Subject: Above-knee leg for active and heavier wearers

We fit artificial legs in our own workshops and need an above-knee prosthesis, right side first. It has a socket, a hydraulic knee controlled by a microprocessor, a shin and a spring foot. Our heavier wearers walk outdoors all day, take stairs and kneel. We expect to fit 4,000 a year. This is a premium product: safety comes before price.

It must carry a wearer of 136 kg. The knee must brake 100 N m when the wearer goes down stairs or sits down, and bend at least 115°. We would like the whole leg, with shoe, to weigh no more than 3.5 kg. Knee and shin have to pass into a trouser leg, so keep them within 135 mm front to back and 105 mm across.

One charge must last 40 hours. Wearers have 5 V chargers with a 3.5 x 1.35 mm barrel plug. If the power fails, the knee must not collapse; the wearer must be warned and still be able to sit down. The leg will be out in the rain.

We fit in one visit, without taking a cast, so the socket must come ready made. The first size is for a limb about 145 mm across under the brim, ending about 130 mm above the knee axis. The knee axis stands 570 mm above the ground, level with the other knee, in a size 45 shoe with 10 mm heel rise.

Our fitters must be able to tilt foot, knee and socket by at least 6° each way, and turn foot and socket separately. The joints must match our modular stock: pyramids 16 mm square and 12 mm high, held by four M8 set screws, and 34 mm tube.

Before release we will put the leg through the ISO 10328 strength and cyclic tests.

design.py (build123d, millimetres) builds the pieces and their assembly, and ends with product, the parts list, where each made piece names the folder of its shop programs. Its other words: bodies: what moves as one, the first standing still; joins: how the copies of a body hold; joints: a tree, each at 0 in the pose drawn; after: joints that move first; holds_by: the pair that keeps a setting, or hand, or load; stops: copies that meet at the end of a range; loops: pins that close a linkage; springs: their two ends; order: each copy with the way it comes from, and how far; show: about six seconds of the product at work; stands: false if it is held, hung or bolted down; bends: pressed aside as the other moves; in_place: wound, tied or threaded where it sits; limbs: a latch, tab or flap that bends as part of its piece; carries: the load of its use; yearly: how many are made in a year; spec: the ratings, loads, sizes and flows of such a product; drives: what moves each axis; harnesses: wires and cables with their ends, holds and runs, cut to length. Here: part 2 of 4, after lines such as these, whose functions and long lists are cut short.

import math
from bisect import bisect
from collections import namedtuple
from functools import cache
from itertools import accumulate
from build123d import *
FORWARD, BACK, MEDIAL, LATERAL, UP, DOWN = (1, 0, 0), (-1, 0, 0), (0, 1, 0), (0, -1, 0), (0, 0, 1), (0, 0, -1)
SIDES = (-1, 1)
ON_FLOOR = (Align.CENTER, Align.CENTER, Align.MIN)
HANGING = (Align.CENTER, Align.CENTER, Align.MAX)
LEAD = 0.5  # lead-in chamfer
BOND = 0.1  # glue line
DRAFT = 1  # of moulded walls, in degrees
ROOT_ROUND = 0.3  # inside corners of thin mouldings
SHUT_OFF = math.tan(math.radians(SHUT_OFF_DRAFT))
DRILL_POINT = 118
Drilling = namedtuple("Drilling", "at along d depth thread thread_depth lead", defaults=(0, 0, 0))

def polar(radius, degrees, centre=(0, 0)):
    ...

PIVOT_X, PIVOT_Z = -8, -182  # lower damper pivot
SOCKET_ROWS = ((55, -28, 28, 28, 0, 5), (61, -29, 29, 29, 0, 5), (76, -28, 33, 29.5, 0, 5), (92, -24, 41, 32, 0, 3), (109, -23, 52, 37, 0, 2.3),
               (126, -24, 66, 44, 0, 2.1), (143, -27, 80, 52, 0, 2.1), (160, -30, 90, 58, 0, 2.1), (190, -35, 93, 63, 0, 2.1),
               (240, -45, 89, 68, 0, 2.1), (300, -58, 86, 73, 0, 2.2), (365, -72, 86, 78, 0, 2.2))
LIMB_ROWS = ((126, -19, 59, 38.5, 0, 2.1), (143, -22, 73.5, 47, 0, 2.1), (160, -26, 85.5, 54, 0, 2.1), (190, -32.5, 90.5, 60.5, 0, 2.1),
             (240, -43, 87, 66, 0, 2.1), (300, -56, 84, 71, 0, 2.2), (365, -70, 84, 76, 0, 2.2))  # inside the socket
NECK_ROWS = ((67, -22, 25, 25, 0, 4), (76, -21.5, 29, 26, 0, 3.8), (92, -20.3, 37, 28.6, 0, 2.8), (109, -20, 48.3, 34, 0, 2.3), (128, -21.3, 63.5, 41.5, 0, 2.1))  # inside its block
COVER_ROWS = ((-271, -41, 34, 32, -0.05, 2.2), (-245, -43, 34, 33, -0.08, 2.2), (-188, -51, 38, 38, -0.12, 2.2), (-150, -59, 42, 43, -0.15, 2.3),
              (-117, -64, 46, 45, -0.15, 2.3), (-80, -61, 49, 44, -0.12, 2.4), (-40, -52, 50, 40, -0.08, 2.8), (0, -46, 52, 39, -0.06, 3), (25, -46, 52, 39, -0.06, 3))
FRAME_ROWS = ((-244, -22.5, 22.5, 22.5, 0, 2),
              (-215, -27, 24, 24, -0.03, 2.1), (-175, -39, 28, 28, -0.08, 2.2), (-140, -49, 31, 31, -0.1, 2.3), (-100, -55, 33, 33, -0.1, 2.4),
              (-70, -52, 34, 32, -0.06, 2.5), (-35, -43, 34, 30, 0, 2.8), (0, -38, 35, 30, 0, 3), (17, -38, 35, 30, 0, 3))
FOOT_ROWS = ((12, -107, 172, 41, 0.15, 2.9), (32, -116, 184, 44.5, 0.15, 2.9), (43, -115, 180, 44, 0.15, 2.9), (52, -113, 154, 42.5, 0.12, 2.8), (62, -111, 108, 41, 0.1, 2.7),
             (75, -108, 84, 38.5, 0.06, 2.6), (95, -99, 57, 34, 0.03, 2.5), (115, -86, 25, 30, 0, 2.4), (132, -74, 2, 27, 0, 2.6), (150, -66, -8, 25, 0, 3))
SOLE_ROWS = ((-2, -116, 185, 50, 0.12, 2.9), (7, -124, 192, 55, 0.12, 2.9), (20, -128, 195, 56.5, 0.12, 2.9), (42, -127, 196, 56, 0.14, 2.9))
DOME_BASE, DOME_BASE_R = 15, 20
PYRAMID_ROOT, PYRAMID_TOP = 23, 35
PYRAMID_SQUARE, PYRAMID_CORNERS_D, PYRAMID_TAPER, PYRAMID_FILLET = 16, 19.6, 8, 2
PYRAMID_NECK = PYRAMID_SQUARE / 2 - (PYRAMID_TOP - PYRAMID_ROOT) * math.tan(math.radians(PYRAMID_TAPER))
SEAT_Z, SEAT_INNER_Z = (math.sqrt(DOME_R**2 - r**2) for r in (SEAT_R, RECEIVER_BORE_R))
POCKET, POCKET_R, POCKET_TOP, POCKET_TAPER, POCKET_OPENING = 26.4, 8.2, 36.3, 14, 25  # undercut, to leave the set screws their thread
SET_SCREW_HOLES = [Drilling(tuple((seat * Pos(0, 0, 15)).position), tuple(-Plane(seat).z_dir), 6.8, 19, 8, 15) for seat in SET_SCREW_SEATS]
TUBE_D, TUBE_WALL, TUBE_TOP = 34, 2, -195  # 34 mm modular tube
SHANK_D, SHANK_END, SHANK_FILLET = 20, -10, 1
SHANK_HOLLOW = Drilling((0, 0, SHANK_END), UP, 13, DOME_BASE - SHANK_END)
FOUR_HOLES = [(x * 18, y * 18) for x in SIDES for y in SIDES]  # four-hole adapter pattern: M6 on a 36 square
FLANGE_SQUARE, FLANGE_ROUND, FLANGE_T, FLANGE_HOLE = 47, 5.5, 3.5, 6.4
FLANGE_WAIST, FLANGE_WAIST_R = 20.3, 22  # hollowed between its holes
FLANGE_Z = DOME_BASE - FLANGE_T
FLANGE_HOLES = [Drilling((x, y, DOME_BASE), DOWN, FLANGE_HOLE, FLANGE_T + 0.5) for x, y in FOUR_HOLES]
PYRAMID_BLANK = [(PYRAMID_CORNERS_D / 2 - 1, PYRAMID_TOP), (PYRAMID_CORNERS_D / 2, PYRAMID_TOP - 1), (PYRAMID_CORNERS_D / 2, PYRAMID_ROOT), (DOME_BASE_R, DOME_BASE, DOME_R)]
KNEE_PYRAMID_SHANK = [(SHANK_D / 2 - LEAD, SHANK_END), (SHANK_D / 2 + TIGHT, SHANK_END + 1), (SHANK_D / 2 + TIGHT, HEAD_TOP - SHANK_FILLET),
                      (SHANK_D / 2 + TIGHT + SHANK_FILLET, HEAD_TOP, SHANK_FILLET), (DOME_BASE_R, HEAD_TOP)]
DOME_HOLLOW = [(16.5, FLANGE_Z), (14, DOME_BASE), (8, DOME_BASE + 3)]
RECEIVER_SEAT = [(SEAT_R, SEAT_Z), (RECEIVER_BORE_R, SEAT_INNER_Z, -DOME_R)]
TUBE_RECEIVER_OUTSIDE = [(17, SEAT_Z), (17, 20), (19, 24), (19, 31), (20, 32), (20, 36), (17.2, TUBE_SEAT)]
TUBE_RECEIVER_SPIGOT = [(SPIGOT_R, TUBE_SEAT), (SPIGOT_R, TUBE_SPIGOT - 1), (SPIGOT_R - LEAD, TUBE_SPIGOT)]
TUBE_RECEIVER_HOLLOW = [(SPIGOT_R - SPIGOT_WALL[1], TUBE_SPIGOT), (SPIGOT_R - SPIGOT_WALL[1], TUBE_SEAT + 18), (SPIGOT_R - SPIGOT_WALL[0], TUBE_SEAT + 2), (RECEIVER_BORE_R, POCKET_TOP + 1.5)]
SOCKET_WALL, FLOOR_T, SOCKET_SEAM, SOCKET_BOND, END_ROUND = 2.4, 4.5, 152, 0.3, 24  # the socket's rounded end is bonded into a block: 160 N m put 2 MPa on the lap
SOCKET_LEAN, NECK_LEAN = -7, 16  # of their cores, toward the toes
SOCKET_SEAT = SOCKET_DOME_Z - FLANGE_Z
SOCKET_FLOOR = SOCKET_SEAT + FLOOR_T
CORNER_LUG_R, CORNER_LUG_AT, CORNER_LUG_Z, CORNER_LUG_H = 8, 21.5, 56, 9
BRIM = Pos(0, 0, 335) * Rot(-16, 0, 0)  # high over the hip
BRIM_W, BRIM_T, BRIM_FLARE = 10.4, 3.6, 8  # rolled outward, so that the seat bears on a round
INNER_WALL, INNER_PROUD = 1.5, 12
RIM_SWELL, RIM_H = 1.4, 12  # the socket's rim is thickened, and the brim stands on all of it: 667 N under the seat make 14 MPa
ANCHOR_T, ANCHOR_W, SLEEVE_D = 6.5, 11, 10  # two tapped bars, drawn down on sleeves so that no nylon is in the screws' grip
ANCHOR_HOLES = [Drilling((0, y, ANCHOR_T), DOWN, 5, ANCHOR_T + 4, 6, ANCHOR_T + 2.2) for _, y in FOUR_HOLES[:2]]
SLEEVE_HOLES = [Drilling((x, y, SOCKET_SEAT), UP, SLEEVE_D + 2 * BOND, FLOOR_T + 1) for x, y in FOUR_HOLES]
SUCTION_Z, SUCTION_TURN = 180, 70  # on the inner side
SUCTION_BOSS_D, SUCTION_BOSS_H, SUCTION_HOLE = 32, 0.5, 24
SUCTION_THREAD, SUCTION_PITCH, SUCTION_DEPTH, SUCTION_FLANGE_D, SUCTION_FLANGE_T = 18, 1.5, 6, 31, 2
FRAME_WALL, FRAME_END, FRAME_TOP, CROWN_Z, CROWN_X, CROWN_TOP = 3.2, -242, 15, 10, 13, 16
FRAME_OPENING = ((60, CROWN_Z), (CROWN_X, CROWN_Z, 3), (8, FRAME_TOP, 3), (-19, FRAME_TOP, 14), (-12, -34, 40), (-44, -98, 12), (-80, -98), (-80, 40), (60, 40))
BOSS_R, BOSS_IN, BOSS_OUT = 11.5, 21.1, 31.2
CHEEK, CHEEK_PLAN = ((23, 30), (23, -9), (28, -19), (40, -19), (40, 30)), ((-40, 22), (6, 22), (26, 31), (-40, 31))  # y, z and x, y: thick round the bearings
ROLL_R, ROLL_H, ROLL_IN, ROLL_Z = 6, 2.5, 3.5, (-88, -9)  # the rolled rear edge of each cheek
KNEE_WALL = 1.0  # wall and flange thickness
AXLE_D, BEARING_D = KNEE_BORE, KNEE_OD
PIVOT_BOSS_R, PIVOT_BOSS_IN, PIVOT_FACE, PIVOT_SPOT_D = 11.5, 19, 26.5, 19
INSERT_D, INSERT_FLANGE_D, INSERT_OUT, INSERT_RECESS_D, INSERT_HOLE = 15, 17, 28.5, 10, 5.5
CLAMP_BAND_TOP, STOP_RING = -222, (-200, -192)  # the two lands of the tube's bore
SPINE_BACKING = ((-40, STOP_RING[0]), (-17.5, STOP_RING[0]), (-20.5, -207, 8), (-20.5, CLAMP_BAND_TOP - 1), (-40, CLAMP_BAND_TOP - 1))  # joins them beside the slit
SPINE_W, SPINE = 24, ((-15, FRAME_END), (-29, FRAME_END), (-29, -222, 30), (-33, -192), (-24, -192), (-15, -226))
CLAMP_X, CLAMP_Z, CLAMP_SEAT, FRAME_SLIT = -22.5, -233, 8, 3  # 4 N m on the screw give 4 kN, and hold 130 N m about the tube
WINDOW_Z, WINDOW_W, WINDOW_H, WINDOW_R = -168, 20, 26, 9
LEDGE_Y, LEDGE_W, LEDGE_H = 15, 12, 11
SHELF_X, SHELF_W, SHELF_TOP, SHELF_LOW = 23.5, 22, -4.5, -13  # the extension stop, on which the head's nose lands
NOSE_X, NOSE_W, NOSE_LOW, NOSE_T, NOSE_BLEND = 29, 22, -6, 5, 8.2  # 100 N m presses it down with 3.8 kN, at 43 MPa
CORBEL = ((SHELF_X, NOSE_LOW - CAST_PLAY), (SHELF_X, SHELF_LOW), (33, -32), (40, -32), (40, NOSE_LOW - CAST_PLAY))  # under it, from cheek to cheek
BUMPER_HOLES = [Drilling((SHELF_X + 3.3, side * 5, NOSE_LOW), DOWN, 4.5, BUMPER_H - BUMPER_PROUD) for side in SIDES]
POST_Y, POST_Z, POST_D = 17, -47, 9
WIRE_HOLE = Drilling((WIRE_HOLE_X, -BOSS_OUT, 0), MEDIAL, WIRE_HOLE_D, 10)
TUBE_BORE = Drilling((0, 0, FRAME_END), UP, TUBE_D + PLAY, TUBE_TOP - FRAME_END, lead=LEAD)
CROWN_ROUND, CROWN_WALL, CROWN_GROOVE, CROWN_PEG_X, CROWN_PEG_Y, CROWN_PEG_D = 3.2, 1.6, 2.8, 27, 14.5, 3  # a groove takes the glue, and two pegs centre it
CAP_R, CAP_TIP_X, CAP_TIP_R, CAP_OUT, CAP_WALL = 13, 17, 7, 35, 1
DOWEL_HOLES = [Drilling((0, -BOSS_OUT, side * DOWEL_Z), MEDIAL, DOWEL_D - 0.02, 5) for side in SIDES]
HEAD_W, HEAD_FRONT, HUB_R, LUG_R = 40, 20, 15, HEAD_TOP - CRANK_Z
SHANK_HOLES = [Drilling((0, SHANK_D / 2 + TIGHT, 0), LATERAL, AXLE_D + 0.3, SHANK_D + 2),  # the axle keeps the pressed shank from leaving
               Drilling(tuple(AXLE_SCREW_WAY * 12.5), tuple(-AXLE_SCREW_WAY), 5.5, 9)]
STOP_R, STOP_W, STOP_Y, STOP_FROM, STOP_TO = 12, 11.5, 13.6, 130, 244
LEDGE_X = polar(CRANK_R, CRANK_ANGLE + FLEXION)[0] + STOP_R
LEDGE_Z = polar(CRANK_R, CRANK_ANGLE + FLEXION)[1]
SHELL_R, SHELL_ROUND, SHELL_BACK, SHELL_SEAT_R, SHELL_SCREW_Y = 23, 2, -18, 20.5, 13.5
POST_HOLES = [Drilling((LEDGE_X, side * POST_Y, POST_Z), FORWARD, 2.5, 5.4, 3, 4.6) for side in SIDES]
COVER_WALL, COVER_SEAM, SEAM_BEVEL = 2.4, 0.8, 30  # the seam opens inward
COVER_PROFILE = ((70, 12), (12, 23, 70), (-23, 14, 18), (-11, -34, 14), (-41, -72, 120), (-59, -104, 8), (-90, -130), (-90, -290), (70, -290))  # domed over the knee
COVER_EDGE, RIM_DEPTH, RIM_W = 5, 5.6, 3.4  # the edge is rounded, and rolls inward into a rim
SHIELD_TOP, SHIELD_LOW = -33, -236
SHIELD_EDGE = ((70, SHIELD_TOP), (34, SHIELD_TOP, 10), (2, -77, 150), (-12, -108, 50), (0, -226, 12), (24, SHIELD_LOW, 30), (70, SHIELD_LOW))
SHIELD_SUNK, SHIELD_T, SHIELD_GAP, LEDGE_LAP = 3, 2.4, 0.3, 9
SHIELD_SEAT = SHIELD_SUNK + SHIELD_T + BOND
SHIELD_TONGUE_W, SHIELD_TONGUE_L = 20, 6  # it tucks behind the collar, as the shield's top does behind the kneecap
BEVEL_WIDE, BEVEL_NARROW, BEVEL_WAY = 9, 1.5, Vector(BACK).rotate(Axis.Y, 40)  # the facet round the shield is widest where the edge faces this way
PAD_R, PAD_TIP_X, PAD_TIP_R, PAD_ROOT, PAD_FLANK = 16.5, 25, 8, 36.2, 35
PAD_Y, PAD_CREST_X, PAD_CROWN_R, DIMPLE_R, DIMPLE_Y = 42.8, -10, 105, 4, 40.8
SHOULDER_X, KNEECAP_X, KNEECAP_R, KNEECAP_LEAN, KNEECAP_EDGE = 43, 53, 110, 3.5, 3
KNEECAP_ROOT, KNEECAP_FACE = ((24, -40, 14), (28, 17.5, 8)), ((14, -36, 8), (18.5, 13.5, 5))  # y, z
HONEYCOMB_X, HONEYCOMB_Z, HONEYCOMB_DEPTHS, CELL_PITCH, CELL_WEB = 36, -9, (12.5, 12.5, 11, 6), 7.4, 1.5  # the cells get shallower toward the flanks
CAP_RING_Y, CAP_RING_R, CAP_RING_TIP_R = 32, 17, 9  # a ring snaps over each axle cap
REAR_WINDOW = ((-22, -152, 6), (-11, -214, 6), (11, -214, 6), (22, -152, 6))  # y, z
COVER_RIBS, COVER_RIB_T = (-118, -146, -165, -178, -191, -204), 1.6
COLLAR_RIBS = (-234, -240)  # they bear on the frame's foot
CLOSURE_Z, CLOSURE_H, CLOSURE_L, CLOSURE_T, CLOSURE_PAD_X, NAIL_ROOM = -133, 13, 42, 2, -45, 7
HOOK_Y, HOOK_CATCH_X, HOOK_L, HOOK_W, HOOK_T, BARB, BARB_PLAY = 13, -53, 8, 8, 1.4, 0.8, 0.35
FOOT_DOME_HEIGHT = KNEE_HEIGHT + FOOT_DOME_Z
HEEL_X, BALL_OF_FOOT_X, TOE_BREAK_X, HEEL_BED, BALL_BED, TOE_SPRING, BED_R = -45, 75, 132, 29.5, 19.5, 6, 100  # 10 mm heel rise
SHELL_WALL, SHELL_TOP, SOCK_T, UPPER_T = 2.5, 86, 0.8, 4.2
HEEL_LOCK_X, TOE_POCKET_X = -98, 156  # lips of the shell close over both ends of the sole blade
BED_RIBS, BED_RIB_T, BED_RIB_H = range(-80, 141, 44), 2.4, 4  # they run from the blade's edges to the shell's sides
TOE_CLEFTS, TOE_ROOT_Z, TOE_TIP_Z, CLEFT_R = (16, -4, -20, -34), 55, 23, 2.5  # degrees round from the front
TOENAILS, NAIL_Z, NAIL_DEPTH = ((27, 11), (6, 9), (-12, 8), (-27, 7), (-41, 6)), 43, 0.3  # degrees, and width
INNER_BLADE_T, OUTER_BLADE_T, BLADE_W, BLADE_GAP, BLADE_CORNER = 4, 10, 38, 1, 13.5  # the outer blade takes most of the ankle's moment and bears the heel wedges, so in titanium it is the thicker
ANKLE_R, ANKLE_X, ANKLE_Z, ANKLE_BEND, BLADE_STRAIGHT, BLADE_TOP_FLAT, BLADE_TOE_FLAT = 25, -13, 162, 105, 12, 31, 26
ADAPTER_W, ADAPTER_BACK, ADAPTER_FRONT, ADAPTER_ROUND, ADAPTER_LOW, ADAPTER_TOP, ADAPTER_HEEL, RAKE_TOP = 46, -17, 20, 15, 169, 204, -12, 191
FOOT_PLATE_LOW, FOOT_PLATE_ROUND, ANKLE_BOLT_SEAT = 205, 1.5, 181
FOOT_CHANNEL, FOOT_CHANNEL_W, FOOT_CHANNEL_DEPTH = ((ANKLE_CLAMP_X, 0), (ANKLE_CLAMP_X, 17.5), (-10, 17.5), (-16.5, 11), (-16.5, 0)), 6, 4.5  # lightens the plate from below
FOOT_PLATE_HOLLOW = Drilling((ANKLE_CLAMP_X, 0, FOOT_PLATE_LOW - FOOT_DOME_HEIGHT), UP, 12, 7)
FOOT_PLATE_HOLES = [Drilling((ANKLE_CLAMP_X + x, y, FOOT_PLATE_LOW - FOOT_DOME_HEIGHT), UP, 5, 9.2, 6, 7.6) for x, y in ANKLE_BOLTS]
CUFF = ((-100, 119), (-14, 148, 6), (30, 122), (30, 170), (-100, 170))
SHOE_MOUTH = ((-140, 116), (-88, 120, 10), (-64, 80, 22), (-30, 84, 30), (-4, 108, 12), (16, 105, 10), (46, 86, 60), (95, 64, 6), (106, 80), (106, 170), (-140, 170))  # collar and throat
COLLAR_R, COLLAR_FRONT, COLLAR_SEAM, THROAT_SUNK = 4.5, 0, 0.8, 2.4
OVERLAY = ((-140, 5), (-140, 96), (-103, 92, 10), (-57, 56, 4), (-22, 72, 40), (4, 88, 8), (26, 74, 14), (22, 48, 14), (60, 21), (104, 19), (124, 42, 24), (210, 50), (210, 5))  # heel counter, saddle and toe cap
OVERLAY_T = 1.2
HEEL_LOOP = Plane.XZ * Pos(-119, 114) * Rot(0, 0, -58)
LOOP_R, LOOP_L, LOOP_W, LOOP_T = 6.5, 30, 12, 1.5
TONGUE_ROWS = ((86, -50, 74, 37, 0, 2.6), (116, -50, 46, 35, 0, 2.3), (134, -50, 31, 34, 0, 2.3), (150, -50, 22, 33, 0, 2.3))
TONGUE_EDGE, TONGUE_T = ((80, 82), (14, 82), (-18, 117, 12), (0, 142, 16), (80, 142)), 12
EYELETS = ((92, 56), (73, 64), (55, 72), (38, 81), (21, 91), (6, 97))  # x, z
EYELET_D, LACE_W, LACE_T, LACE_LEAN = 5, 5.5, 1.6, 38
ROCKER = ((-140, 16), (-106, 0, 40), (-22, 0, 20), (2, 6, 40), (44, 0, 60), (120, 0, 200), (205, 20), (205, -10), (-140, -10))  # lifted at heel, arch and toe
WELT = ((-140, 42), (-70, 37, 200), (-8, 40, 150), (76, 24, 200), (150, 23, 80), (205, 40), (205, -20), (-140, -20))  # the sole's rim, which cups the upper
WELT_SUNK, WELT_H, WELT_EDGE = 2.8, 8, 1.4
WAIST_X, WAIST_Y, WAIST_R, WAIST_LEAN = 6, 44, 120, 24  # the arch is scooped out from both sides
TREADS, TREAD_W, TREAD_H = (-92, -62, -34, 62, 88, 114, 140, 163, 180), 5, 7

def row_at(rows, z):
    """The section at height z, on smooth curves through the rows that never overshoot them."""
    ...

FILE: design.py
def on_skin(rows, z, turn, inset=0):
    """The point of a skin at height z, turn degrees round from the front, or of the surface that lies inset below it."""
    if inset:
        above = z
        for _ in range(3):
            normal = skin_normal(rows, above, turn)
            above = z + inset * normal.Z
        x, y, _ = on_skin(rows, above, turn) - normal * inset
        return Vector(x, y, z)
    back, front, half, egg, full = row_at(rows, z)
    along, sideways = polar(1, turn)
    reach = (abs(along) ** full + abs(sideways) ** full) ** (-1 / full)
    return Vector((back + front + reach * along * (front - back)) / 2, half * reach * sideways * (1 + egg * reach * along), z)


def skin_normal(rows, z, turn):
    return (on_skin(rows, z, turn + 1) - on_skin(rows, z, turn - 1)).cross(on_skin(rows, z + 3, turn) - on_skin(rows, z - 3, turn)).normalized()


def turn_at(rows, x, z):
    """How far round from the front a skin passes x, on its inner side."""
    back, front, _, _, full = row_at(rows, z)
    along = (2 * x - back - front) / (front - back)
    return math.degrees(math.atan2((1 - abs(along) ** full) ** (1 / full), along))


def loop(points):
    """A smooth closed line through points."""
    return Wire([Edge.make_spline(points, periodic=True, parameters=list(range(len(points) + 1)))])


def jointed_loop(points, step=4):
    """The same in short stretches, which meet smoothly at every step-th point."""
    ring = [*points, *points[:2]]
    ways = [ring[k + 1] - points[k - 1] for k in range(len(points) + 1)]
    return Wire([Edge.make_spline(ring[k:k + step + 1], tangents=[ways[k], ways[k + step]]) for k in range(0, len(points), step)])


def skin_ring(rows, z, inset=0, points=32):
    return loop([on_skin(rows, z, 180 + 360 * k / points, inset) for k in range(points)])


@cache
def skin(rows, inset=0, low=None, high=None, levels=22, thinning=0):
    """The solid inside a skin, lofted through evenly spread sections. On the way up the inset falls by thinning."""
    low, high = rows[0][0] if low is None else low, rows[-1][0] if high is None else high
    fine = [on_skin(rows, low + (high - low) * k / 400, 0) for k in range(401)]
    run = list(accumulate((b - a).length for a, b in zip(fine, fine[1:])))
    heights = [fine[bisect(run, run[-1] * k / levels)].Z for k in range(levels)] + [high]
    return Solid.make_loft([skin_ring(rows, z, inset - thinning * (z - low) / (high - low)) for z in heights])


def outline(corners, plane=Plane.XY, grow=0):
    """A polygon whose corners are rounded by their third number."""
    with BuildSketch() as sketch:
        with BuildLine():
            Polyline([corner[:2] for corner in corners], close=True)
        make_face()
        for x, y, radius in (corner for corner in corners if len(corner) == 3):
            fillet(sketch.vertices().sort_by_distance((x, y, 0))[0], radius)
        if grow:
            offset(amount=grow)
    return plane * sketch.sketch


def both_sides(edge):
    """The corners of an outline that is symmetric about x, from those of one edge."""
    return [*((x, -y, *radius) for x, y, *radius in edge), *edge[::-1]]


def across(corners, grow=0, plane=Plane.XZ, width=300):
    """An outline drawn right through the leg."""
    with BuildPart() as prism:
        extrude(outline(corners, plane.offset(-width / 2), grow), width, dir=plane.z_dir)
    return prism.part


def round_bar(line, radius, steps, never=MEDIAL):
    """A round bar along a line that never runs the given way."""
    places = [(line @ (k / steps), line % (k / steps)) for k in range(steps + 1)]
    return Solid.make_loft([Wire.make_circle(radius, Plane(at, x_dir=along.cross(Vector(never)), z_dir=along)) for at, along in places])


def half_section(*points):
    """The section of a turned piece, to revolve about Z."""
    with BuildSketch(Plane.XZ) as sketch:
        with BuildLine():
            for start, end in zip(points, (*points[1:], points[0])):
                if len(end) == 3:
                    RadiusArc(start[:2], end[:2], end[2])
                else:
                    Line(start[:2], end)
        make_face()
    return sketch.sketch


def shaft_side(d, low, high, lead=LEAD):
    return [(d / 2 - lead, high), (d / 2, high - lead), (d / 2, low + lead), (d / 2 - lead, low)]


def bore_side(d, low, high, lead=LEAD):
    return [(d / 2 + lead, low), (d / 2, low + lead), (d / 2, high - lead), (d / 2 + lead, high)]


def ring_section(inner_d, outer_d, low, high):
    return half_section((inner_d / 2, low), (outer_d / 2, low), (outer_d / 2, high), (inner_d / 2, high))


def teardrop(radius, tip_x, tip_r, plane=Plane.XY):
    flank = math.degrees(math.acos((radius - tip_r) / tip_x))
    with BuildSketch(plane) as sketch:
        with BuildLine():
            heel = CenterArc((0, 0), radius, flank, 360 - 2 * flank)
            tip = CenterArc((tip_x, 0), tip_r, -flank, 2 * flank)
            Line(heel @ 1, tip @ 0)
            Line(tip @ 1, heel @ 0)
        make_face()
    return sketch.sketch


def side_plane(side, y, x=0, z=0):
    """A plane that faces outward on that side of the leg."""
    return Plane((x, side * y, z), x_dir=FORWARD, z_dir=(0, side, 0))


def block(xs, ys, zs, mode=Mode.ADD):
    """Feature: a box between two values on each axis."""
    with Locations((sum(xs) / 2, sum(ys) / 2, sum(zs) / 2)):
        Box(abs(xs[1] - xs[0]), abs(ys[1] - ys[0]), abs(zs[1] - zs[0]), mode=mode)


def drafted_block(xs, ys, zs, way, mode=Mode.ADD, draft=DRAFT):
    """Feature: a box that narrows along way by the draft."""
    with BuildPart(mode=Mode.PRIVATE) as box:
        block(xs, ys, zs)
    root, *_, tip = box.faces().sort_by(Axis((0, 0, 0), way))
    extrude(-root, (tip.center() - root.center()).length, taper=draft, mode=mode)


def groove(root_d, middle, width):
    """Feature: a groove round the outside of a turned piece."""
    revolve(ring_section(root_d, root_d + 10, middle - width / 2, middle + width / 2), Axis.Z, mode=Mode.SUBTRACT)


def drill(*holes, flat=False):
    """Feature: drilled, tapped and chamfered holes; flat ones are bored or milled."""
    for hole in holes:
        mouth = (hole.thread or hole.d) / 2
        point = 0 if flat else hole.d / 2 / math.tan(math.radians(DRILL_POINT / 2))
        wall = [(mouth + hole.lead + 0.3, -0.3), (mouth, hole.lead)] if hole.lead else [(mouth, -0.3)]
        if hole.thread:
            wall += [(mouth, hole.thread_depth), (hole.d / 2, hole.thread_depth)]
        section = half_section((0, -0.3), *wall, (hole.d / 2, hole.depth), (0, hole.depth + point))
        revolve(Plane(hole.at, z_dir=hole.along) * Rot(0, 0, 37) * section, Axis(hole.at, hole.along), mode=Mode.SUBTRACT)


def countersink(at, along, head_d, hole_d, depth):
    """Feature: a clearance hole for a countersunk screw."""
    drill(Drilling(at, along, hole_d, depth, lead=(head_d - hole_d) / 2), flat=True)


# ---- Socket
def suction_plane():
    normal = skin_normal(SOCKET_ROWS, SUCTION_Z, SUCTION_TURN)
    return Plane(on_skin(SOCKET_ROWS, SUCTION_Z, SUCTION_TURN) + normal * SUCTION_BOSS_H, z_dir=normal)


def rim_band(rows, inset, high, low):
    """A skin between two depths under the brim."""
    with BuildPart() as band:
        add(skin(rows, inset, low=rows[-3][0], levels=6))
        with Locations(BRIM * Pos(0, 0, -high)):
            Box(300, 300, low - high, align=HANGING, mode=Mode.INTERSECT)
    return band.part


def rounded_end(rows, inset, floor, radius):
    with BuildPart() as form:
        add(skin(rows, inset, low=floor, levels=26))
        fillet(form.edges().sort_by(Axis.Z)[0], radius)
    return form.part


def limb_room(inset):
    return rounded_end(LIMB_ROWS, inset, LIMB_ROWS[0][0] + inset, END_ROUND - inset)


def suction_hole():
    return Drilling(tuple(suction_plane().origin), tuple(-suction_plane().z_dir), SUCTION_HOLE, 10)


def socket_outside():
    with BuildPart() as spigot:
        add(rounded_end(SOCKET_ROWS, SOCKET_WALL + SOCKET_BOND, LIMB_ROWS[0][0] - SOCKET_WALL, END_ROUND - SOCKET_WALL))
        split(bisect_by=Plane.XY.offset(SOCKET_SEAM + 1), keep=Keep.BOTTOM)
    with BuildPart() as outside:
        add(skin(SOCKET_ROWS, low=SOCKET_SEAM))
        add([spigot.part, rim_band(SOCKET_ROWS, -RIM_SWELL, BRIM_T, INNER_PROUD + RIM_H)])
        with Locations(suction_plane()):
            Cone(SUCTION_BOSS_D / 2 + 4, SUCTION_BOSS_D / 2, 7, align=HANGING)
        split(bisect_by=Plane(BRIM).offset(-INNER_PROUD), keep=Keep.BOTTOM)
    return outside.part


def make_socket():
    with BuildPart() as socket:
        add(socket_outside())
        add(limb_room(0), mode=Mode.SUBTRACT)
        drill(suction_hole())
    return socket.part


def block_outside():
    with BuildPart() as lug:
        Cylinder(CORNER_LUG_R, CORNER_LUG_H, rotation=(0, 0, 180), align=ON_FLOOR)
        fillet(lug.edges().filter_by(GeomType.CIRCLE), CORNER_LUG_H / 2 - LEAD)
    with BuildPart() as outside:
        add(skin(SOCKET_ROWS, high=SOCKET_SEAM - BOND / 2, levels=14))
        fillet(outside.edges().sort_by(Axis.Z)[0], 1.2)
        with Locations((0, 0, CORNER_LUG_Z)), PolarLocations(math.sqrt(2) * CORNER_LUG_AT, 4, 45):
            add(lug.part)
        extrude(Pos(0, 0, SOCKET_SEAT) * flange_plan(0.3), -10, taper=-NECK_LEAN - DRAFT, mode=Mode.SUBTRACT)
    return outside.part


def block_room():
    """With a leaning pocket for the anchors."""
    lean, height = math.tan(math.radians(NECK_LEAN)), 45
    with BuildPart() as room:
        for rise in (0, height):
            grow = 0.3 + rise * math.tan(math.radians(DRAFT))
            with BuildSketch(Plane(((rise - ANCHOR_T / 2) * lean, 0, SOCKET_FLOOR + rise))):
                RectangleRounded(FLANGE_SQUARE + 2 * grow + ANCHOR_T * lean, FLANGE_SQUARE + 2 * grow, FLANGE_ROUND + grow)
        loft(ruled=True)
        add(skin(NECK_ROWS, levels=10))
        add(skin(SOCKET_ROWS, SOCKET_WALL, NECK_ROWS[-1][0] - 1, SOCKET_SEAM + 1, levels=6))
    return room.part


def make_socket_block():
    """The socket's neck and foot."""
    with BuildPart() as neck:
        add(block_outside())
        add(block_room(), mode=Mode.SUBTRACT)
        drill(*SLEEVE_HOLES, flat=True)
    return neck.part


def brim_edges(part, depth):
    """The edges that lie depth under the brim, from the inside outward."""
    level = Plane(BRIM).offset(-depth)
    return part.edges().filter_by(lambda edge: all(abs(level.to_local_coords(edge @ t).Z) < 0.01 for t in (0.2, 0.7))).sort_by(SortBy.LENGTH)


def inner_socket_moulding():
    with BuildPart() as inner:
        add(limb_room(BOND))
        split(bisect_by=Plane(BRIM).offset(-BRIM_T / 2), keep=Keep.BOTTOM)
        add([rim_band(LIMB_ROWS, BOND + INNER_WALL - BRIM_W, 0, BRIM_T), rim_band(SOCKET_ROWS, -RIM_SWELL / 2, BRIM_T / 2, INNER_PROUD)])
        add(limb_room(BOND + INNER_WALL), mode=Mode.SUBTRACT)
        for depth, k, radius in ((BRIM_T, 0, BRIM_T), (0, 0, BRIM_FLARE), (0, -1, BRIM_T / 2), (BRIM_T, -1, BRIM_T / 4)):
            fillet(brim_edges(inner.part, depth)[k], radius)
    return inner.part


def make_inner_socket():
    """Bonded all over into the socket, whose end backs its floor."""
    with BuildPart() as inner:
        add(inner_socket_moulding())
        drill(suction_hole())
    return inner.part


def valve_seat_outside():
    barrel = SUCTION_HOLE / 2 - BOND
    return [(barrel - LEAD, -SUCTION_DEPTH), (barrel, LEAD - SUCTION_DEPTH), (barrel, 0), (SUCTION_FLANGE_D / 2, 0), (SUCTION_FLANGE_D / 2, 1), (SUCTION_FLANGE_D / 2 - 1, SUCTION_FLANGE_T)]


def make_valve_seat():
    with BuildPart() as seat:
        revolve(half_section(*valve_seat_outside(), (SUCTION_THREAD / 2, SUCTION_FLANGE_T), (SUCTION_THREAD / 2, -SUCTION_DEPTH)), Axis.Z)
    return seat.part


def anchor_plan():
    with BuildSketch() as plan:
        SlotCenterToCenter(math.dist(*FOUR_HOLES[:2]), ANCHOR_W, rotation=90)
    return plan.sketch


def make_anchor():
    with BuildPart() as anchor:
        extrude(anchor_plan(), ANCHOR_T)
        drill(*ANCHOR_HOLES)
    return anchor.part


def make_anchor_sleeve():
    with BuildPart() as sleeve:
        revolve(half_section(*shaft_side(SLEEVE_D, 0, FLOOR_T, 0.3)[:2], (SLEEVE_D / 2, 0), (FLANGE_HOLE / 2, 0), (FLANGE_HOLE / 2, FLOOR_T)), Axis.Z)
    return sleeve.part


# ---- Frame
def rolled_edge(side):
    """A round bead down a cheek's rear edge, which runs out into the wall at both ends."""
    spots = [p for p in outline(FRAME_OPENING, grow=ROLL_IN).wire().positions([k / 80 for k in range(80)]) if p.X > -60 and ROLL_Z[0] < p.Y < ROLL_Z[1]]
    heights = [(ROLL_H + LEAD) * min(1, k / 2, (len(spots) - 1 - k) / 6) - LEAD for k in range(len(spots))]
    line = Edge.make_spline([on_skin(FRAME_ROWS, p.Y, side * turn_at(FRAME_ROWS, p.X, p.Y), ROLL_R - height) for p, height in zip(sorted(spots, key=lambda p: -p.Y), heights)])
    return round_bar(line, ROLL_R, 16)


def thick_cheek(side):
    with BuildPart() as cheek:
        add(across([(side * y, z) for y, z in CHEEK], plane=Plane.YZ))
        add(across([(x, side * y) for x, y in CHEEK_PLAN], plane=Plane.XY), mode=Mode.INTERSECT)
    return cheek.part


def frame_outside():
    with BuildPart() as outside:
        add(skin(FRAME_ROWS))
        add([rolled_edge(side) for side in SIDES])
        for side in SIDES:
            with Locations(side_plane(side, BOSS_IN)):
                Cylinder(BOSS_R, BOSS_OUT - BOSS_IN, align=ON_FLOOR)
        add(across(SPINE, width=SPINE_W))
    return outside.part


def frame_room(stock=0):
    """The room inside the frame, less its bosses, ledges and lands."""
    with BuildPart() as ledges:  # hollowed to cradle the flexion stops
        with BuildSketch(Plane.YZ.offset(LEDGE_X - 2)):
            with Locations([(side * LEDGE_Y, LEDGE_Z) for side in SIDES]):
                RectangleRounded(LEDGE_W, LEDGE_H, 3)
        extrude(amount=17)
        with Locations((LEDGE_X - STOP_R, 0, LEDGE_Z)):
            Cylinder(STOP_R, 60, rotation=(90, 0, 180), mode=Mode.SUBTRACT)
    cheeks = [thick_cheek(side) for side in SIDES]
    with BuildPart() as room:
        add(skin(FRAME_ROWS, FRAME_WALL, low=CLAMP_BAND_TOP, high=FRAME_ROWS[-1][0] + 1))
        block((-60, 60), (-60, 60), STOP_RING, Mode.SUBTRACT)
        add(ledges.part, mode=Mode.SUBTRACT)
        add([across(CORBEL), across(SPINE_BACKING), *cheeks], mode=Mode.SUBTRACT)
        block((SHELF_X, 60), (-SHELF_W / 2, SHELF_W / 2), (SHELF_LOW, SHELF_TOP), Mode.SUBTRACT)
        for side in SIDES:
            with Locations(side_plane(side, BOSS_IN - stock)):
                Cylinder(BOSS_R, 15, align=ON_FLOOR, mode=Mode.SUBTRACT)
            with Locations(side_plane(side, PIVOT_BOSS_IN, PIVOT_X, PIVOT_Z)):
                Cylinder(PIVOT_BOSS_R, 15, align=ON_FLOOR, mode=Mode.SUBTRACT)
            with BuildSketch(Plane.YZ.offset(LEDGE_X)):
                with Locations((side * POST_Y, POST_Z)):
                    Circle(POST_D / 2)
            extrude(amount=15, mode=Mode.SUBTRACT)
        with Locations((0, 0, STOP_RING[1] + 1)):
            Cylinder(TUBE_D / 2 - TUBE_WALL, 70, align=HANGING)
    return room.part


def frame_side_holes(side):
    """Bearing seat, insert seat and its spot face."""
    inward = (0, -side, 0)
    return (Drilling((0, side * BOSS_OUT, 0), inward, BEARING_D, 13, lead=0.3),
            Drilling((PIVOT_X, side * PIVOT_FACE, PIVOT_Z), inward, INSERT_D, 9, lead=0.3),
            Drilling((PIVOT_X, side * (PIVOT_FACE + 3), PIVOT_Z), inward, PIVOT_SPOT_D, 3))


def bearing_leads():
    """The bushes go in from between the cheeks."""
    return [Drilling((0, side * BOSS_IN, 0), (0, side, 0), BEARING_D, 2, lead=KNEE_WALL) for side in SIDES]


def clamp_holes():
    """Counterbore, clearance and thread of the tube clamp's screw."""
    mouth = (CLAMP_X, CLAMP_SEAT + 11, CLAMP_Z)
    return Drilling(mouth, LATERAL, 9, 11), Drilling(mouth, LATERAL, 5.5, 11 + CLAMP_SEAT), Drilling((CLAMP_X, 0, CLAMP_Z), LATERAL, 4.2, 17, 5, 15)


def charge_window(x=-55):
    with BuildSketch(Plane.YZ.offset(x)) as window:
        with Locations((0, WINDOW_Z)):
            RectangleRounded(WINDOW_W, WINDOW_H, WINDOW_R)
    return window.sketch


def make_frame():
    with BuildPart() as frame:
        add(frame_outside())
        add(frame_room(), mode=Mode.SUBTRACT)
        add(across(FRAME_OPENING), mode=Mode.SUBTRACT)
        block((-60, 60), (-60, 60), (FRAME_END - 10, FRAME_END), Mode.SUBTRACT)
        drill(TUBE_BORE, flat=True)
        extrude(charge_window(), 28, mode=Mode.SUBTRACT)
        block((-50, -10), (-FRAME_SLIT / 2, FRAME_SLIT / 2), (FRAME_END - 1, WINDOW_Z), Mode.SUBTRACT)
        block((SHELF_X, NOSE_X + 1), (-SHELF_W / 2, SHELF_W / 2), (NOSE_LOW, SHELF_TOP), Mode.SUBTRACT)
        drill(*frame_side_holes(-1), *frame_side_holes(1), *bearing_leads(), *clamp_holes(), WIRE_HOLE, *BUMPER_HOLES, flat=True)
        drill(*POST_HOLES, *DOWEL_HOLES)
    return frame.part


def cheek_plan(inset):
    """The frame's section at the knee axis, from where it runs straight up."""
    return Face(skin_ring(FRAME_ROWS, CROWN_Z, inset))


def make_frame_crown():
    with BuildPart() as crown:
        extrude(cheek_plan(0), CROWN_TOP - CROWN_Z, dir=UP)
        fillet(crown.edges().sort_by(Axis.Z)[-1], CROWN_ROUND)
        extrude(cheek_plan(CROWN_WALL) - cheek_plan(2 * CROWN_WALL), CROWN_GROOVE, dir=UP, mode=Mode.SUBTRACT)
        with Locations([(CROWN_PEG_X, side * CROWN_PEG_Y, CROWN_Z) for side in SIDES]):
            Cone(CROWN_PEG_D / 2 - 0.3, CROWN_PEG_D / 2, CROWN_PEG_D, align=HANGING)
        drafted_block((-60, CROWN_X + 2), (-60, 60), (0, CROWN_TOP), DOWN, Mode.SUBTRACT)
        for length, width, radius in ((2 * SHELL_R + 3, HEAD_W + 3, 3), (2 * NOSE_X + 2, NOSE_W + 3, 1)):
            with BuildSketch(Plane.XY.offset(CROWN_TOP)):
                RectangleRounded(length, width, radius)
            extrude(amount=-CROWN_TOP, taper=DRAFT, mode=Mode.SUBTRACT)
    return crown.part


def cap_seat():
    """The frame's cheeks, with the glue line."""
    with BuildPart() as seat:
        extrude(cheek_plan(-2 * BOND), 45, both=True)
    return seat.part

def cap_plan(inset=0):
    return teardrop(CAP_R - inset, CAP_TIP_X, CAP_TIP_R - inset, side_plane(1, CAP_OUT - inset))


def make_axle_cap():
    """Drawn on the inner side; turned over about X it fits the outer one."""
    with BuildPart() as cap:
        extrude(cap_plan(), -12, taper=-DRAFT)
        fillet(cap.faces().sort_by(Axis.Y)[-1].edges(), 1.2)
        extrude(cap_plan(CAP_WALL), -12, taper=-DRAFT, mode=Mode.SUBTRACT)
        fillet(cap.faces().filter_by(Plane.XZ).sort_by(Axis.Y)[-2].edges(), ROOT_ROUND)
        add(cap_seat(), mode=Mode.SUBTRACT)
    return cap.part


# ---- Cover
def cover_skin(inset):
    return skin(COVER_ROWS, inset, COVER_ROWS[0][0] - inset / 4)


def shield_recess(inset):
    """The shield's seat with the facet that rises round it, or what lies inset below them."""
    seat = (cover_skin(SHIELD_SEAT) & across(SHIELD_EDGE)).faces().sort_by(SortBy.AREA)[-1]
    rim, feet, ridges = seat.outer_wire(), [], []
    for t in (k / 96 for k in range(96)):
        foot = rim @ t
        normal = seat.normal_at(foot)
        outward = (rim % t).cross(normal)
        width = BEVEL_NARROW + (BEVEL_WIDE - BEVEL_NARROW) * max(0, outward.dot(BEVEL_WAY))
        slope = outward * width + normal * SHIELD_SEAT
        foot += (outward * SHIELD_SEAT - normal * width).normalized() * inset - slope * inset / 8
        feet.append(foot - slope * 0.25)
        ridges.append(foot + slope * 1.6)
    with BuildPart() as recess:
        add(cover_skin(inset - 1.2))
        add(cover_skin(SHIELD_SEAT + inset), mode=Mode.SUBTRACT)
        split(bisect_by=Shell.make_loft([jointed_loop(feet), jointed_loop(ridges)], ruled=True), keep=Keep.BOTH)
    return recess.solids().sort_by(Axis.X)[-1]


def shield_tongue(grow=0):
    with BuildPart() as tongue:
        half = SHIELD_TONGUE_W / 2 + grow
        extrude(outline(((-half, SHIELD_LOW + 2), (-half, SHIELD_LOW - SHIELD_TONGUE_L - grow, 2), (half, SHIELD_LOW - SHIELD_TONGUE_L - grow, 2), (half, SHIELD_LOW + 2)), Plane.YZ), 60, dir=FORWARD)
    return tongue.part


def kneecap():
    """A crowned panel that steps out of the cover's front; its lower edge hangs over the shield."""
    with BuildPart() as panel:
        loft([outline((*corners, *((-y, *rest) for y, *rest in corners[::-1])), Plane.YZ.offset(x)) for corners, x in ((KNEECAP_ROOT, SHOULDER_X - 3), (KNEECAP_FACE, KNEECAP_X + 1))], ruled=True)
        with Locations(Pos(KNEECAP_X - KNEECAP_R, 0, 0) * Rot(0, KNEECAP_LEAN, 180)):
            Cylinder(KNEECAP_R, 120, mode=Mode.INTERSECT)
        fillet(panel.faces().filter_by(GeomType.CYLINDER).edges(), KNEECAP_EDGE)
        add(cover_skin(SHIELD_SUNK - SHIELD_GAP) & across(SHIELD_EDGE, grow=LEAD), mode=Mode.SUBTRACT)
    return panel.part


def pivot_pad(side):
    """It stands out at the axle, and runs out into the cover ahead."""
    with BuildPart() as pad:
        extrude(teardrop(PAD_R, PAD_TIP_X, PAD_TIP_R, side_plane(side, PAD_ROOT)), PAD_Y - PAD_ROOT + 1, dir=(0, side, 0), taper=PAD_FLANK)
        with Locations((PAD_CREST_X, side * (PAD_Y - PAD_CROWN_R), 0)):
            Cylinder(PAD_CROWN_R, 60, mode=Mode.INTERSECT)
        with Locations((0, side * (DIMPLE_Y + DIMPLE_R), 0)):
            Sphere(DIMPLE_R, mode=Mode.SUBTRACT)
    return pad.part


def honeycomb():
    """The cells behind the kneecap."""
    cells = []
    for y, z, _ in (place.position for place in HexLocations(CELL_PITCH / 2, 2 * len(HONEYCOMB_DEPTHS) - 1, 6).local_locations):
        with BuildPart() as cell:
            with BuildSketch(Plane.YZ.offset(HONEYCOMB_X)), Locations((y, z + HONEYCOMB_Z)):
                RegularPolygon((CELL_PITCH - CELL_WEB) / 2, 6, major_radius=False)
            extrude(amount=HONEYCOMB_DEPTHS[round(abs(y) / CELL_PITCH)], taper=DRAFT)
        cells.append(cell.part)
    return cells


def closure_hooks():
    """Where the hooks catch: z runs forward, and x to the closure's middle."""
    return [Plane((HOOK_CATCH_X, side * HOOK_Y, CLOSURE_Z), x_dir=(0, -side, 0), z_dir=FORWARD).location for side in SIDES]


def hook(ramp):
    """A hook whose barb catches behind z = 0; with a ramp it lets go when pulled."""
    lean, tip = SHUT_OFF * HOOK_L, 2 + ramp
    with BuildPart() as piece:
        add(across(((-HOOK_T - lean, -HOOK_L), (-lean, -HOOK_L), (0, BARB_PLAY), (BARB, BARB_PLAY + ramp), (BARB, 0.9 + ramp), (-0.2, tip), (-HOOK_T, tip))))
        drafted_block((-5, 5), (-HOOK_W / 2, HOOK_W / 2), (-HOOK_L, tip), UP, Mode.INTERSECT)
    return piece.part


def barb_windows():
    """Through them the mould forms the barbs."""
    lean = SHUT_OFF * HOOK_L
    window = across(((0, BARB_PLAY + BARB), (0, BARB_PLAY), (-2 * lean, -2 * HOOK_L - BARB_PLAY), (BARB + 3 * lean, -2 * HOOK_L - BARB_PLAY), (BARB + lean, BARB_PLAY + BARB)))
    window &= across(both_sides(((-3 * HOOK_L, (HOOK_W + LEAD) / 2 + 3 * lean), (HOOK_L, (HOOK_W + LEAD) / 2 - lean))), plane=Plane.ZY)
    return [place * window for place in closure_hooks()]


def closure_slot():
    """With a chamfered mouth, and room for the hook to spring aside."""
    back = -HOOK_T - BARB - 0.2
    return across(((back, 1), (back, -HOOK_L - 1), (2, -HOOK_L - 1), (BOND, 4.5 - HOOK_L), (BOND, 1)), width=HOOK_W + 0.6)


def rear_seam():
    lip = (LEAD, COVER_SEAM / 2)
    section = both_sides(((-3, COVER_SEAM / 2), lip, polar(15, SEAM_BEVEL, lip)))
    return Solid.make_loft([Wire.make_polygon([on_skin(COVER_ROWS, z, 180) + corner for corner in section]) for z in range(COVER_ROWS[0][0] - 4, -90, 20)])


def cover_outside():
    with BuildPart() as closure_recess:
        block((-90, -40), (-CLOSURE_L / 2 - 0.4, CLOSURE_L / 2 + NAIL_ROOM), (CLOSURE_Z - CLOSURE_H / 2 - 0.4, CLOSURE_Z + CLOSURE_H / 2 + 0.4))
        add(cover_skin(CLOSURE_T + BOND), mode=Mode.SUBTRACT)
    with BuildPart() as outside:
        add(cover_skin(0))
        add(across(COVER_PROFILE), mode=Mode.INTERSECT)
        fillet(outside.faces().sort_by(SortBy.AREA)[-1].edges().filter_by(lambda edge: edge.bounding_box().min.Z > CLOSURE_Z), COVER_EDGE)
        add([shield_recess(0), closure_recess.part], mode=Mode.SUBTRACT)
        block((SHOULDER_X, 70), (-50, 50), (SHIELD_TOP + 1, 30), Mode.SUBTRACT)
        add([kneecap(), *(pivot_pad(side) for side in SIDES)])
    return outside.part


def cover_room():
    """The room inside the cover, less its rim, ledge, ribs and rings."""
    with BuildPart() as ribs:
        for z in (*COVER_RIBS, *COLLAR_RIBS):
            block((-80, -18) if z in COVER_RIBS else (-16, 2), (-60, 60), (z - COVER_RIB_T / 2, z + COVER_RIB_T / 2))
        for side in SIDES:
            block((-80, HOOK_CATCH_X), (side * (HOOK_Y - 2.5), side * (HOOK_Y + 4)), (CLOSURE_Z - CLOSURE_H / 2, CLOSURE_Z + CLOSURE_H / 2))
        add(skin(FRAME_ROWS, -BOND), mode=Mode.SUBTRACT)
        for side in SIDES:
            for radius, tip_r, mode in ((CAP_RING_R, CAP_RING_TIP_R, Mode.ADD), (CAP_R + 2 * BOND, CAP_TIP_R + 2 * BOND, Mode.SUBTRACT)):
                extrude(teardrop(radius, CAP_TIP_X, tip_r, side_plane(side, CAP_RING_Y)), 10, dir=(0, side, 0), mode=mode)
    with BuildPart() as closure_pad:
        block((-90, CLOSURE_PAD_X), (-60, 60), (CLOSURE_Z - 9, CLOSURE_Z + 9))
        add(cover_skin(COVER_WALL + CLOSURE_T), mode=Mode.SUBTRACT)
    with BuildPart() as rim:
        block((-80, 60), (-60, 60), (CLOSURE_Z, 40))
        add([across(COVER_PROFILE, grow=-RIM_W), cover_skin(RIM_DEPTH)], mode=Mode.SUBTRACT)
        block((HONEYCOMB_X, 60), (-60, 60), (SHIELD_TOP - COVER_WALL, 40))
    with BuildPart() as room:
        add(cover_skin(COVER_WALL))
        for backing in (shield_recess(COVER_WALL), rim.part, closure_pad.part, ribs.part):
            add(backing, mode=Mode.SUBTRACT)
        extrude(teardrop(CAP_R + 2 * BOND, CAP_TIP_X, CAP_TIP_R + 2 * BOND, Plane.XZ), CAP_OUT + BOND, both=True)
        add(honeycomb())
    return room.part


def make_cover():
    """Soft polyurethane: it opens down the back to go round the frame."""
    with BuildPart() as tongue_slot:
        add(shield_tongue(SHIELD_GAP))
        add(cover_skin(SHIELD_SUNK - SHIELD_GAP), mode=Mode.INTERSECT)
        add(cover_skin(SHIELD_SEAT + SHIELD_GAP), mode=Mode.SUBTRACT)
    with BuildPart() as cover:
        add(cover_outside())
        add(cover_room(), mode=Mode.SUBTRACT)
        add([across(SHIELD_EDGE, grow=-LEDGE_LAP), tongue_slot.part, *(place * closure_slot() for place in closure_hooks())], mode=Mode.SUBTRACT)
        extrude(outline(REAR_WINDOW, Plane.YZ), 90, dir=BACK, mode=Mode.SUBTRACT)
        add(rear_seam(), mode=Mode.SUBTRACT)
    return cover.part


def make_shield():
    with BuildPart() as shield:
        add([across(SHIELD_EDGE, grow=-SHIELD_GAP), shield_tongue()])
        add(cover_skin(SHIELD_SUNK), mode=Mode.INTERSECT)
        add(cover_skin(SHIELD_SUNK + SHIELD_T), mode=Mode.SUBTRACT)
    return shield.part


def make_closure():
    """A nail goes under its inner end, whose barb is ramped."""
    with BuildPart() as nail_gap:
        block((-90, -40), (CLOSURE_L / 2 - 4, CLOSURE_L), (CLOSURE_Z - CLOSURE_H, CLOSURE_Z + CLOSURE_H))
        add(cover_skin(COVER_WALL / 2), mode=Mode.INTERSECT)
    with BuildPart() as closure:
        drafted_block((-66, -50), (-CLOSURE_L / 2, CLOSURE_L / 2), (CLOSURE_Z - CLOSURE_H / 2, CLOSURE_Z + CLOSURE_H / 2), FORWARD)
        add([cover_skin(CLOSURE_T), nail_gap.part, *barb_windows()], mode=Mode.SUBTRACT)
        add([place * hook(ramp) for place, ramp in zip(closure_hooks(), (0, BARB))])
        add(cover_skin(0), mode=Mode.INTERSECT)
    return closure.part


# ---- Foot shell, sock and shoe
def footbed(lift):
    """Corners of the line that the foot stands on, raised square to itself by lift."""
    slope = math.atan2(HEEL_BED - BALL_BED, BALL_OF_FOOT_X - HEEL_X)
    shift, toe_shift = lift * math.tan(slope / 2), lift * math.tan(math.radians(TOE_SPRING / 2))
    toe_break = (TOE_BREAK_X - toe_shift, BALL_BED + lift)
    return [(-150, HEEL_BED + lift), (HEEL_X + shift, HEEL_BED + lift, BED_R + lift), (BALL_OF_FOOT_X + shift, BALL_BED + lift, BED_R - lift),
            (*toe_break, BED_R - lift), polar(90, TOE_SPRING, toe_break)]


def under_footbed(lift):
    return across((*footbed(lift), (230, -20), (-150, -20)))


@cache
def foot_form(inset, levels=32):
    low, high = FOOT_ROWS[0][0], FOOT_ROWS[-1][0]
    return Solid.make_loft([skin_ring(FOOT_ROWS, low + (high - low) * k / levels, inset) for k in range(levels + 1)])


def foot_body(inset):
    """The foot's form, inset all round and from below."""
    with BuildPart() as foot:
        add(foot_form(inset))
        add(under_footbed(inset), mode=Mode.SUBTRACT)
    return foot.part


def toe_clefts(grow):
    """The grooves between the toes, which run out on the instep."""
    clefts = []
    for turn in TOE_CLEFTS:
        line = Edge.make_spline([on_skin(FOOT_ROWS, TOE_ROOT_Z + (TOE_TIP_Z - TOE_ROOT_Z) * k / 5, turn, -(CLEFT_R + LEAD) * 0.3**k) for k in range(6)])
        clefts.append(round_bar(line, CLEFT_R + grow, 9))
    return clefts


def shell_outside():
    with BuildPart() as nails:
        for turn, width in TOENAILS:
            with BuildSketch(Plane(on_skin(FOOT_ROWS, NAIL_Z, turn), z_dir=skin_normal(FOOT_ROWS, NAIL_Z, turn))):
                RectangleRounded(width, width, 0.4 * width)
            extrude(amount=5, both=True)
        add(foot_form(NAIL_DEPTH), mode=Mode.SUBTRACT)
    with BuildPart() as outside:
        add(foot_body(0))
        add([*toe_clefts(0), nails.part], mode=Mode.SUBTRACT)
    return outside.part


def shell_room():
    """The room inside the shell, less its heel lock, toe pocket and the ribs that bed the sole blade."""
    with BuildPart() as ribs:
        for x in BED_RIBS:
            block((x - BED_RIB_T / 2, x + BED_RIB_T / 2), (-60, 60), (0, 60))
        add(under_footbed(SHELL_WALL + BED_RIB_H), mode=Mode.INTERSECT)
        extrude(sole_blade_plan(), 60, mode=Mode.SUBTRACT)
    with BuildPart() as lips:
        extrude(Plane.XZ * (Pos(0, BED_RIB_T) * under_sole_ridge() - under_sole_ridge()), 60, both=True)
        block((HEEL_LOCK_X, TOE_POCKET_X), (-80, 80), (0, 80), Mode.SUBTRACT)
    with BuildPart() as room:
        add(foot_body(SHELL_WALL))
        add([ribs.part, lips.part], mode=Mode.SUBTRACT)
        add(toe_clefts(SHELL_WALL), mode=Mode.SUBTRACT)
    return room.part


def make_foot_shell():
    with BuildPart() as shell:
        add(shell_outside())
        block((-150, 200), (-80, 80), (SHELL_TOP, 200), Mode.SUBTRACT)
        add(shell_room(), mode=Mode.SUBTRACT)
    return shell.part


def make_sock():
    with BuildPart() as sock:
        add(foot_body(-SOCK_T))
        add(across(CUFF), mode=Mode.SUBTRACT)
        add(foot_body(0), mode=Mode.SUBTRACT)
    return sock.part


def shoe_form(proud=0):
    return foot_form(-SOCK_T - UPPER_T - proud)


def make_shoe_sole():
    ground = outline(ROCKER).wire().positions([k / 400 for k in range(400)])
    with BuildPart() as cup:
        add(shoe_form(OVERLAY_T + BOND))
        add(under_footbed(-SOCK_T), mode=Mode.SUBTRACT)
    with BuildPart() as welt:
        add(skin(SOLE_ROWS, WELT_SUNK, levels=8))
        add(across(WELT), mode=Mode.INTERSECT)
        add(across(WELT, grow=-WELT_H - 1), mode=Mode.SUBTRACT)
    with BuildPart() as sole:
        add(skin(SOLE_ROWS, levels=8))
        add(across(WELT, grow=-WELT_H), mode=Mode.INTERSECT)
        fillet(sole.faces().filter_by(GeomType.BSPLINE).sort_by(SortBy.AREA)[-1].edges().filter_by(lambda edge: edge.bounding_box().min.Z > TREAD_H), WELT_EDGE)
        add(across(ROCKER), mode=Mode.SUBTRACT)
        for side in SIDES:
            with Locations(Pos(WAIST_X, side * WAIST_Y) * Rot(-side * WAIST_LEAN, 0, 0) * Pos(0, side * WAIST_R)):
                Cylinder(WAIST_R, 80, mode=Mode.SUBTRACT)
        for x in TREADS:
            z = min((p for p in ground if p.Y > -1), key=lambda p: abs(p.X - x)).Y
            add(across(((x - TREAD_W, z - TREAD_H), (x + TREAD_W, z - TREAD_H), (x + 1, z + TREAD_H + 2, 0.8))), mode=Mode.SUBTRACT)
        add(welt.part)
        add(cup.part, mode=Mode.SUBTRACT)
    return sole.part


def eyelet(x, z, side):
    """Its mouth, with z pointing out of the shoe."""
    at, normal = shoe_form().find_intersection_points(Axis((x, side * 80, z), (0, -side, 0)))[0]
    return Plane(at, z_dir=normal)


def make_shoe_upper():
    with BuildPart() as tongue_root:  # it lies sunk between the rows of eyelets
        block((COLLAR_FRONT, 200), (-80, 80), (HEEL_BED, TONGUE_ROWS[0][0]))
        add(shoe_form(-THROAT_SUNK), mode=Mode.INTERSECT)
    with BuildPart() as throat:  # cut deeper under the collar
        add(across(SHOE_MOUTH, grow=COLLAR_R - COLLAR_SEAM))
        block((COLLAR_FRONT - COLLAR_R / 2, 200), (-200, 200), (0, 200), Mode.SUBTRACT)
        add(across(SHOE_MOUTH))
        add(tongue_root.part, mode=Mode.SUBTRACT)
    with BuildPart() as upper:
        add(shoe_form(OVERLAY_T))
        add(across(OVERLAY), mode=Mode.INTERSECT)
        add(shoe_form())
        add([under_footbed(-SOCK_T), throat.part], mode=Mode.SUBTRACT)
        extrude(HEEL_LOOP * (teardrop(LOOP_R, LOOP_L, LOOP_T + LEAD) - teardrop(LOOP_R - LOOP_T, LOOP_L - 8, LEAD)), LOOP_W / 2, both=True)
        with Locations([eyelet(x, z, side) for x, z in EYELETS for side in SIDES]):
            Cylinder(EYELET_D / 2, UPPER_T + 1, mode=Mode.SUBTRACT)
        add(foot_form(-SOCK_T), mode=Mode.SUBTRACT)
    return upper.part


def make_shoe_collar():
    """The padded roll round the ankle."""
    rim = (shoe_form(COLLAR_R - UPPER_T + BOND) - across(SHOE_MOUTH)).faces().sort_by(SortBy.AREA)[-1].edges()
    line = Wire(rim.filter_by(lambda edge: edge.bounding_box().min.Z > HEEL_BED and edge.center().X < COLLAR_FRONT + 3))
    with BuildPart() as collar:
        add(round_bar(Edge.make_spline(line.positions([k / 24 for k in range(25)])), COLLAR_R, 48, UP))
        fillet(collar.faces().filter_by(GeomType.PLANE).edges(), COLLAR_R - 1)
    return collar.part


def make_shoe_tongue():
    with BuildPart() as tongue:
        add(skin(TONGUE_ROWS, levels=6))
        add(across(TONGUE_EDGE), mode=Mode.INTERSECT)
        add(skin(TONGUE_ROWS, TONGUE_T, levels=6), mode=Mode.SUBTRACT)
        fillet(tongue.faces().sort_by(SortBy.AREA)[-2:].edges().filter_by(lambda edge: edge.center().Z > TONGUE_ROWS[0][0] + 1), TONGUE_T / 2 - 1)
        add(across(SHOE_MOUTH), mode=Mode.INTERSECT)
        add(foot_form(-SOCK_T), mode=Mode.SUBTRACT)
    return tongue.part


def lace(start, end, lift):
    """One crossing of the flat lace, from an eyelet over instep and tongue to another."""
    centre, places = (start + end) / 2 - Vector(UP).rotate(Axis.Y, LACE_LEAN) * 20, []
    for k in range(11):
        way = (start - centre).rotate(Axis((0, 0, 0), (start - centre).cross(end - centre)), (start - centre).get_angle(end - centre) * k / 10).normalized()
        hits = [hit for form in (shoe_form(), skin(TONGUE_ROWS, levels=6)) for hit, _ in form.find_intersection_points(Axis(centre, way))]
        places.append(max(hits, key=way.dot) + way * lift * math.sin(math.pi * k / 10) ** 0.5)
    line, sections = Edge.make_spline(places), []
    for t in (k / 12 for k in range(13)):
        here = line @ t
        at, normal = shoe_form().find_intersection_points(Axis(here, centre - here))[0]
        width = EYELET_D / 2 + (LACE_W - EYELET_D / 2) * min(1, 3 * math.sin(math.pi * t))
        sections.append(Wire.make_rect(width, LACE_T, Plane(here, x_dir=normal.cross(line % t), z_dir=line % t)))
    return Solid.make_loft(sections)


def make_shoe_lace():
    outer, inner = ([eyelet(x, z, side).offset(-1).origin for x, z in EYELETS] for side in SIDES)
    with BuildPart() as laced:
        with Locations(*outer, *inner):
            Sphere(EYELET_D / 2 - BOND / 2)
        add([lace(start, end, LACE_T) for start, end in zip(inner, outer[1:])])
        add([lace(start, end, 2.4 * LACE_T) for start, end in zip(outer, inner[1:])])
        add([lace(outer[k], inner[k], 1.7 * LACE_T) for k in (0, -1)])
    return laced.part


# ---- Pyramids and receivers
def pyramid():
    """Feature: dome and pyramid."""
    revolve(half_section((0, PYRAMID_TOP), *PYRAMID_BLANK, (0, DOME_BASE)), Axis.Z)
    flank = across(((0, 0, PYRAMID_FILLET), (10, 0), (10, 15), (0, 15)), width=30)
    with PolarLocations(PYRAMID_NECK, 4), Locations(Pos(0, 0, PYRAMID_ROOT) * Rot(0, PYRAMID_TAPER, 0)):
        add(flank, mode=Mode.SUBTRACT)


def pocket_plan(side):
    with BuildSketch() as plan:
        RectangleRounded(side, side, POCKET_R)
    return plan.sketch


def pyramid_pocket():
    """Feature: the pocket in which a pyramid tilts, and its four threads."""
    extrude(Pos(0, 0, POCKET_TOP) * pocket_plan(POCKET), POCKET_TOP - SEAT_Z, dir=DOWN, taper=POCKET_TAPER, mode=Mode.SUBTRACT)
    drill(*SET_SCREW_HOLES)


def make_knee_pyramid():
    with BuildPart() as piece:
        revolve(half_section((0, SHANK_END), *KNEE_PYRAMID_SHANK, (DOME_BASE_R, DOME_BASE), (0, DOME_BASE)), Axis.Z)
        pyramid()
        drill(SHANK_HOLLOW, *SHANK_HOLES)
    return piece.part


def flange_plan(grow=0):
    with BuildSketch() as plan:
        RectangleRounded(FLANGE_SQUARE + 2 * grow, FLANGE_SQUARE + 2 * grow, FLANGE_ROUND + grow)
    return plan.sketch


def waisted_flange_plan():
    with BuildSketch() as plan:
        add(flange_plan())
        with PolarLocations(FLANGE_WAIST + FLANGE_WAIST_R, 4):
            Circle(FLANGE_WAIST_R, mode=Mode.SUBTRACT)
    return plan.sketch


def make_socket_pyramid():
    with BuildPart() as piece:
        extrude(Pos(0, 0, FLANGE_Z) * waisted_flange_plan(), FLANGE_T)
        pyramid()
        revolve(half_section((0, FLANGE_Z), *DOME_HOLLOW, (0, DOME_HOLLOW[-1][1])), Axis.Z, mode=Mode.SUBTRACT)
        drill(*FLANGE_HOLES)
    return piece.part


def adapter_plan(grow=0):
    half = ADAPTER_W / 2 + grow
    return outline(((ADAPTER_BACK - grow, -half, 3), (ADAPTER_FRONT + grow, -half, ADAPTER_ROUND + grow), (ADAPTER_FRONT + grow, half, ADAPTER_ROUND + grow), (ADAPTER_BACK - grow, half, 3)))


def foot_plate_plan():
    half, end = ADAPTER_W / 2, DOME_BASE_R + FOOT_PLATE_ROUND + 0.2
    return outline(((-end, -half, 12), (end, -half, ADAPTER_ROUND), (end, half, ADAPTER_ROUND), (-end, half, 12)))


def blade_end_plan():
    """The clamped end of a blade, about the middle of its bolts."""
    end, half = BLADE_TOP_FLAT / 2, BLADE_W / 2
    return outline(((-end, -half, 1), (end, -half, BLADE_CORNER), (end, half, BLADE_CORNER), (-end, half, 1)))


def make_foot_pyramid():
    low = FOOT_PLATE_LOW - FOOT_DOME_HEIGHT
    with BuildPart() as piece:
        extrude(Plane.XY.offset(low) * foot_plate_plan(), DOME_BASE - low)
        fillet(piece.edges().group_by(Axis.Z)[-1], FOOT_PLATE_ROUND)
        pyramid()
        drill(*FOOT_PLATE_HOLES)
        drill(FOOT_PLATE_HOLLOW, flat=True)
        with BuildSketch(Plane.XY.offset(low)):
            for start, end in zip(FOOT_CHANNEL, FOOT_CHANNEL[1:]):
                SlotCenterPoint((Vector(start) + Vector(end)) / 2, end, FOOT_CHANNEL_W)
            mirror(about=Plane.XZ)
        extrude(amount=FOOT_CHANNEL_DEPTH, dir=UP, mode=Mode.SUBTRACT)
    return piece.part


def make_tube_receiver():
    with BuildPart() as receiver:
        revolve(half_section(*RECEIVER_SEAT, *TUBE_RECEIVER_HOLLOW[::-1], *TUBE_RECEIVER_SPIGOT[::-1], *TUBE_RECEIVER_OUTSIDE[::-1]), Axis.Z)
        pyramid_pocket()
    return receiver.part
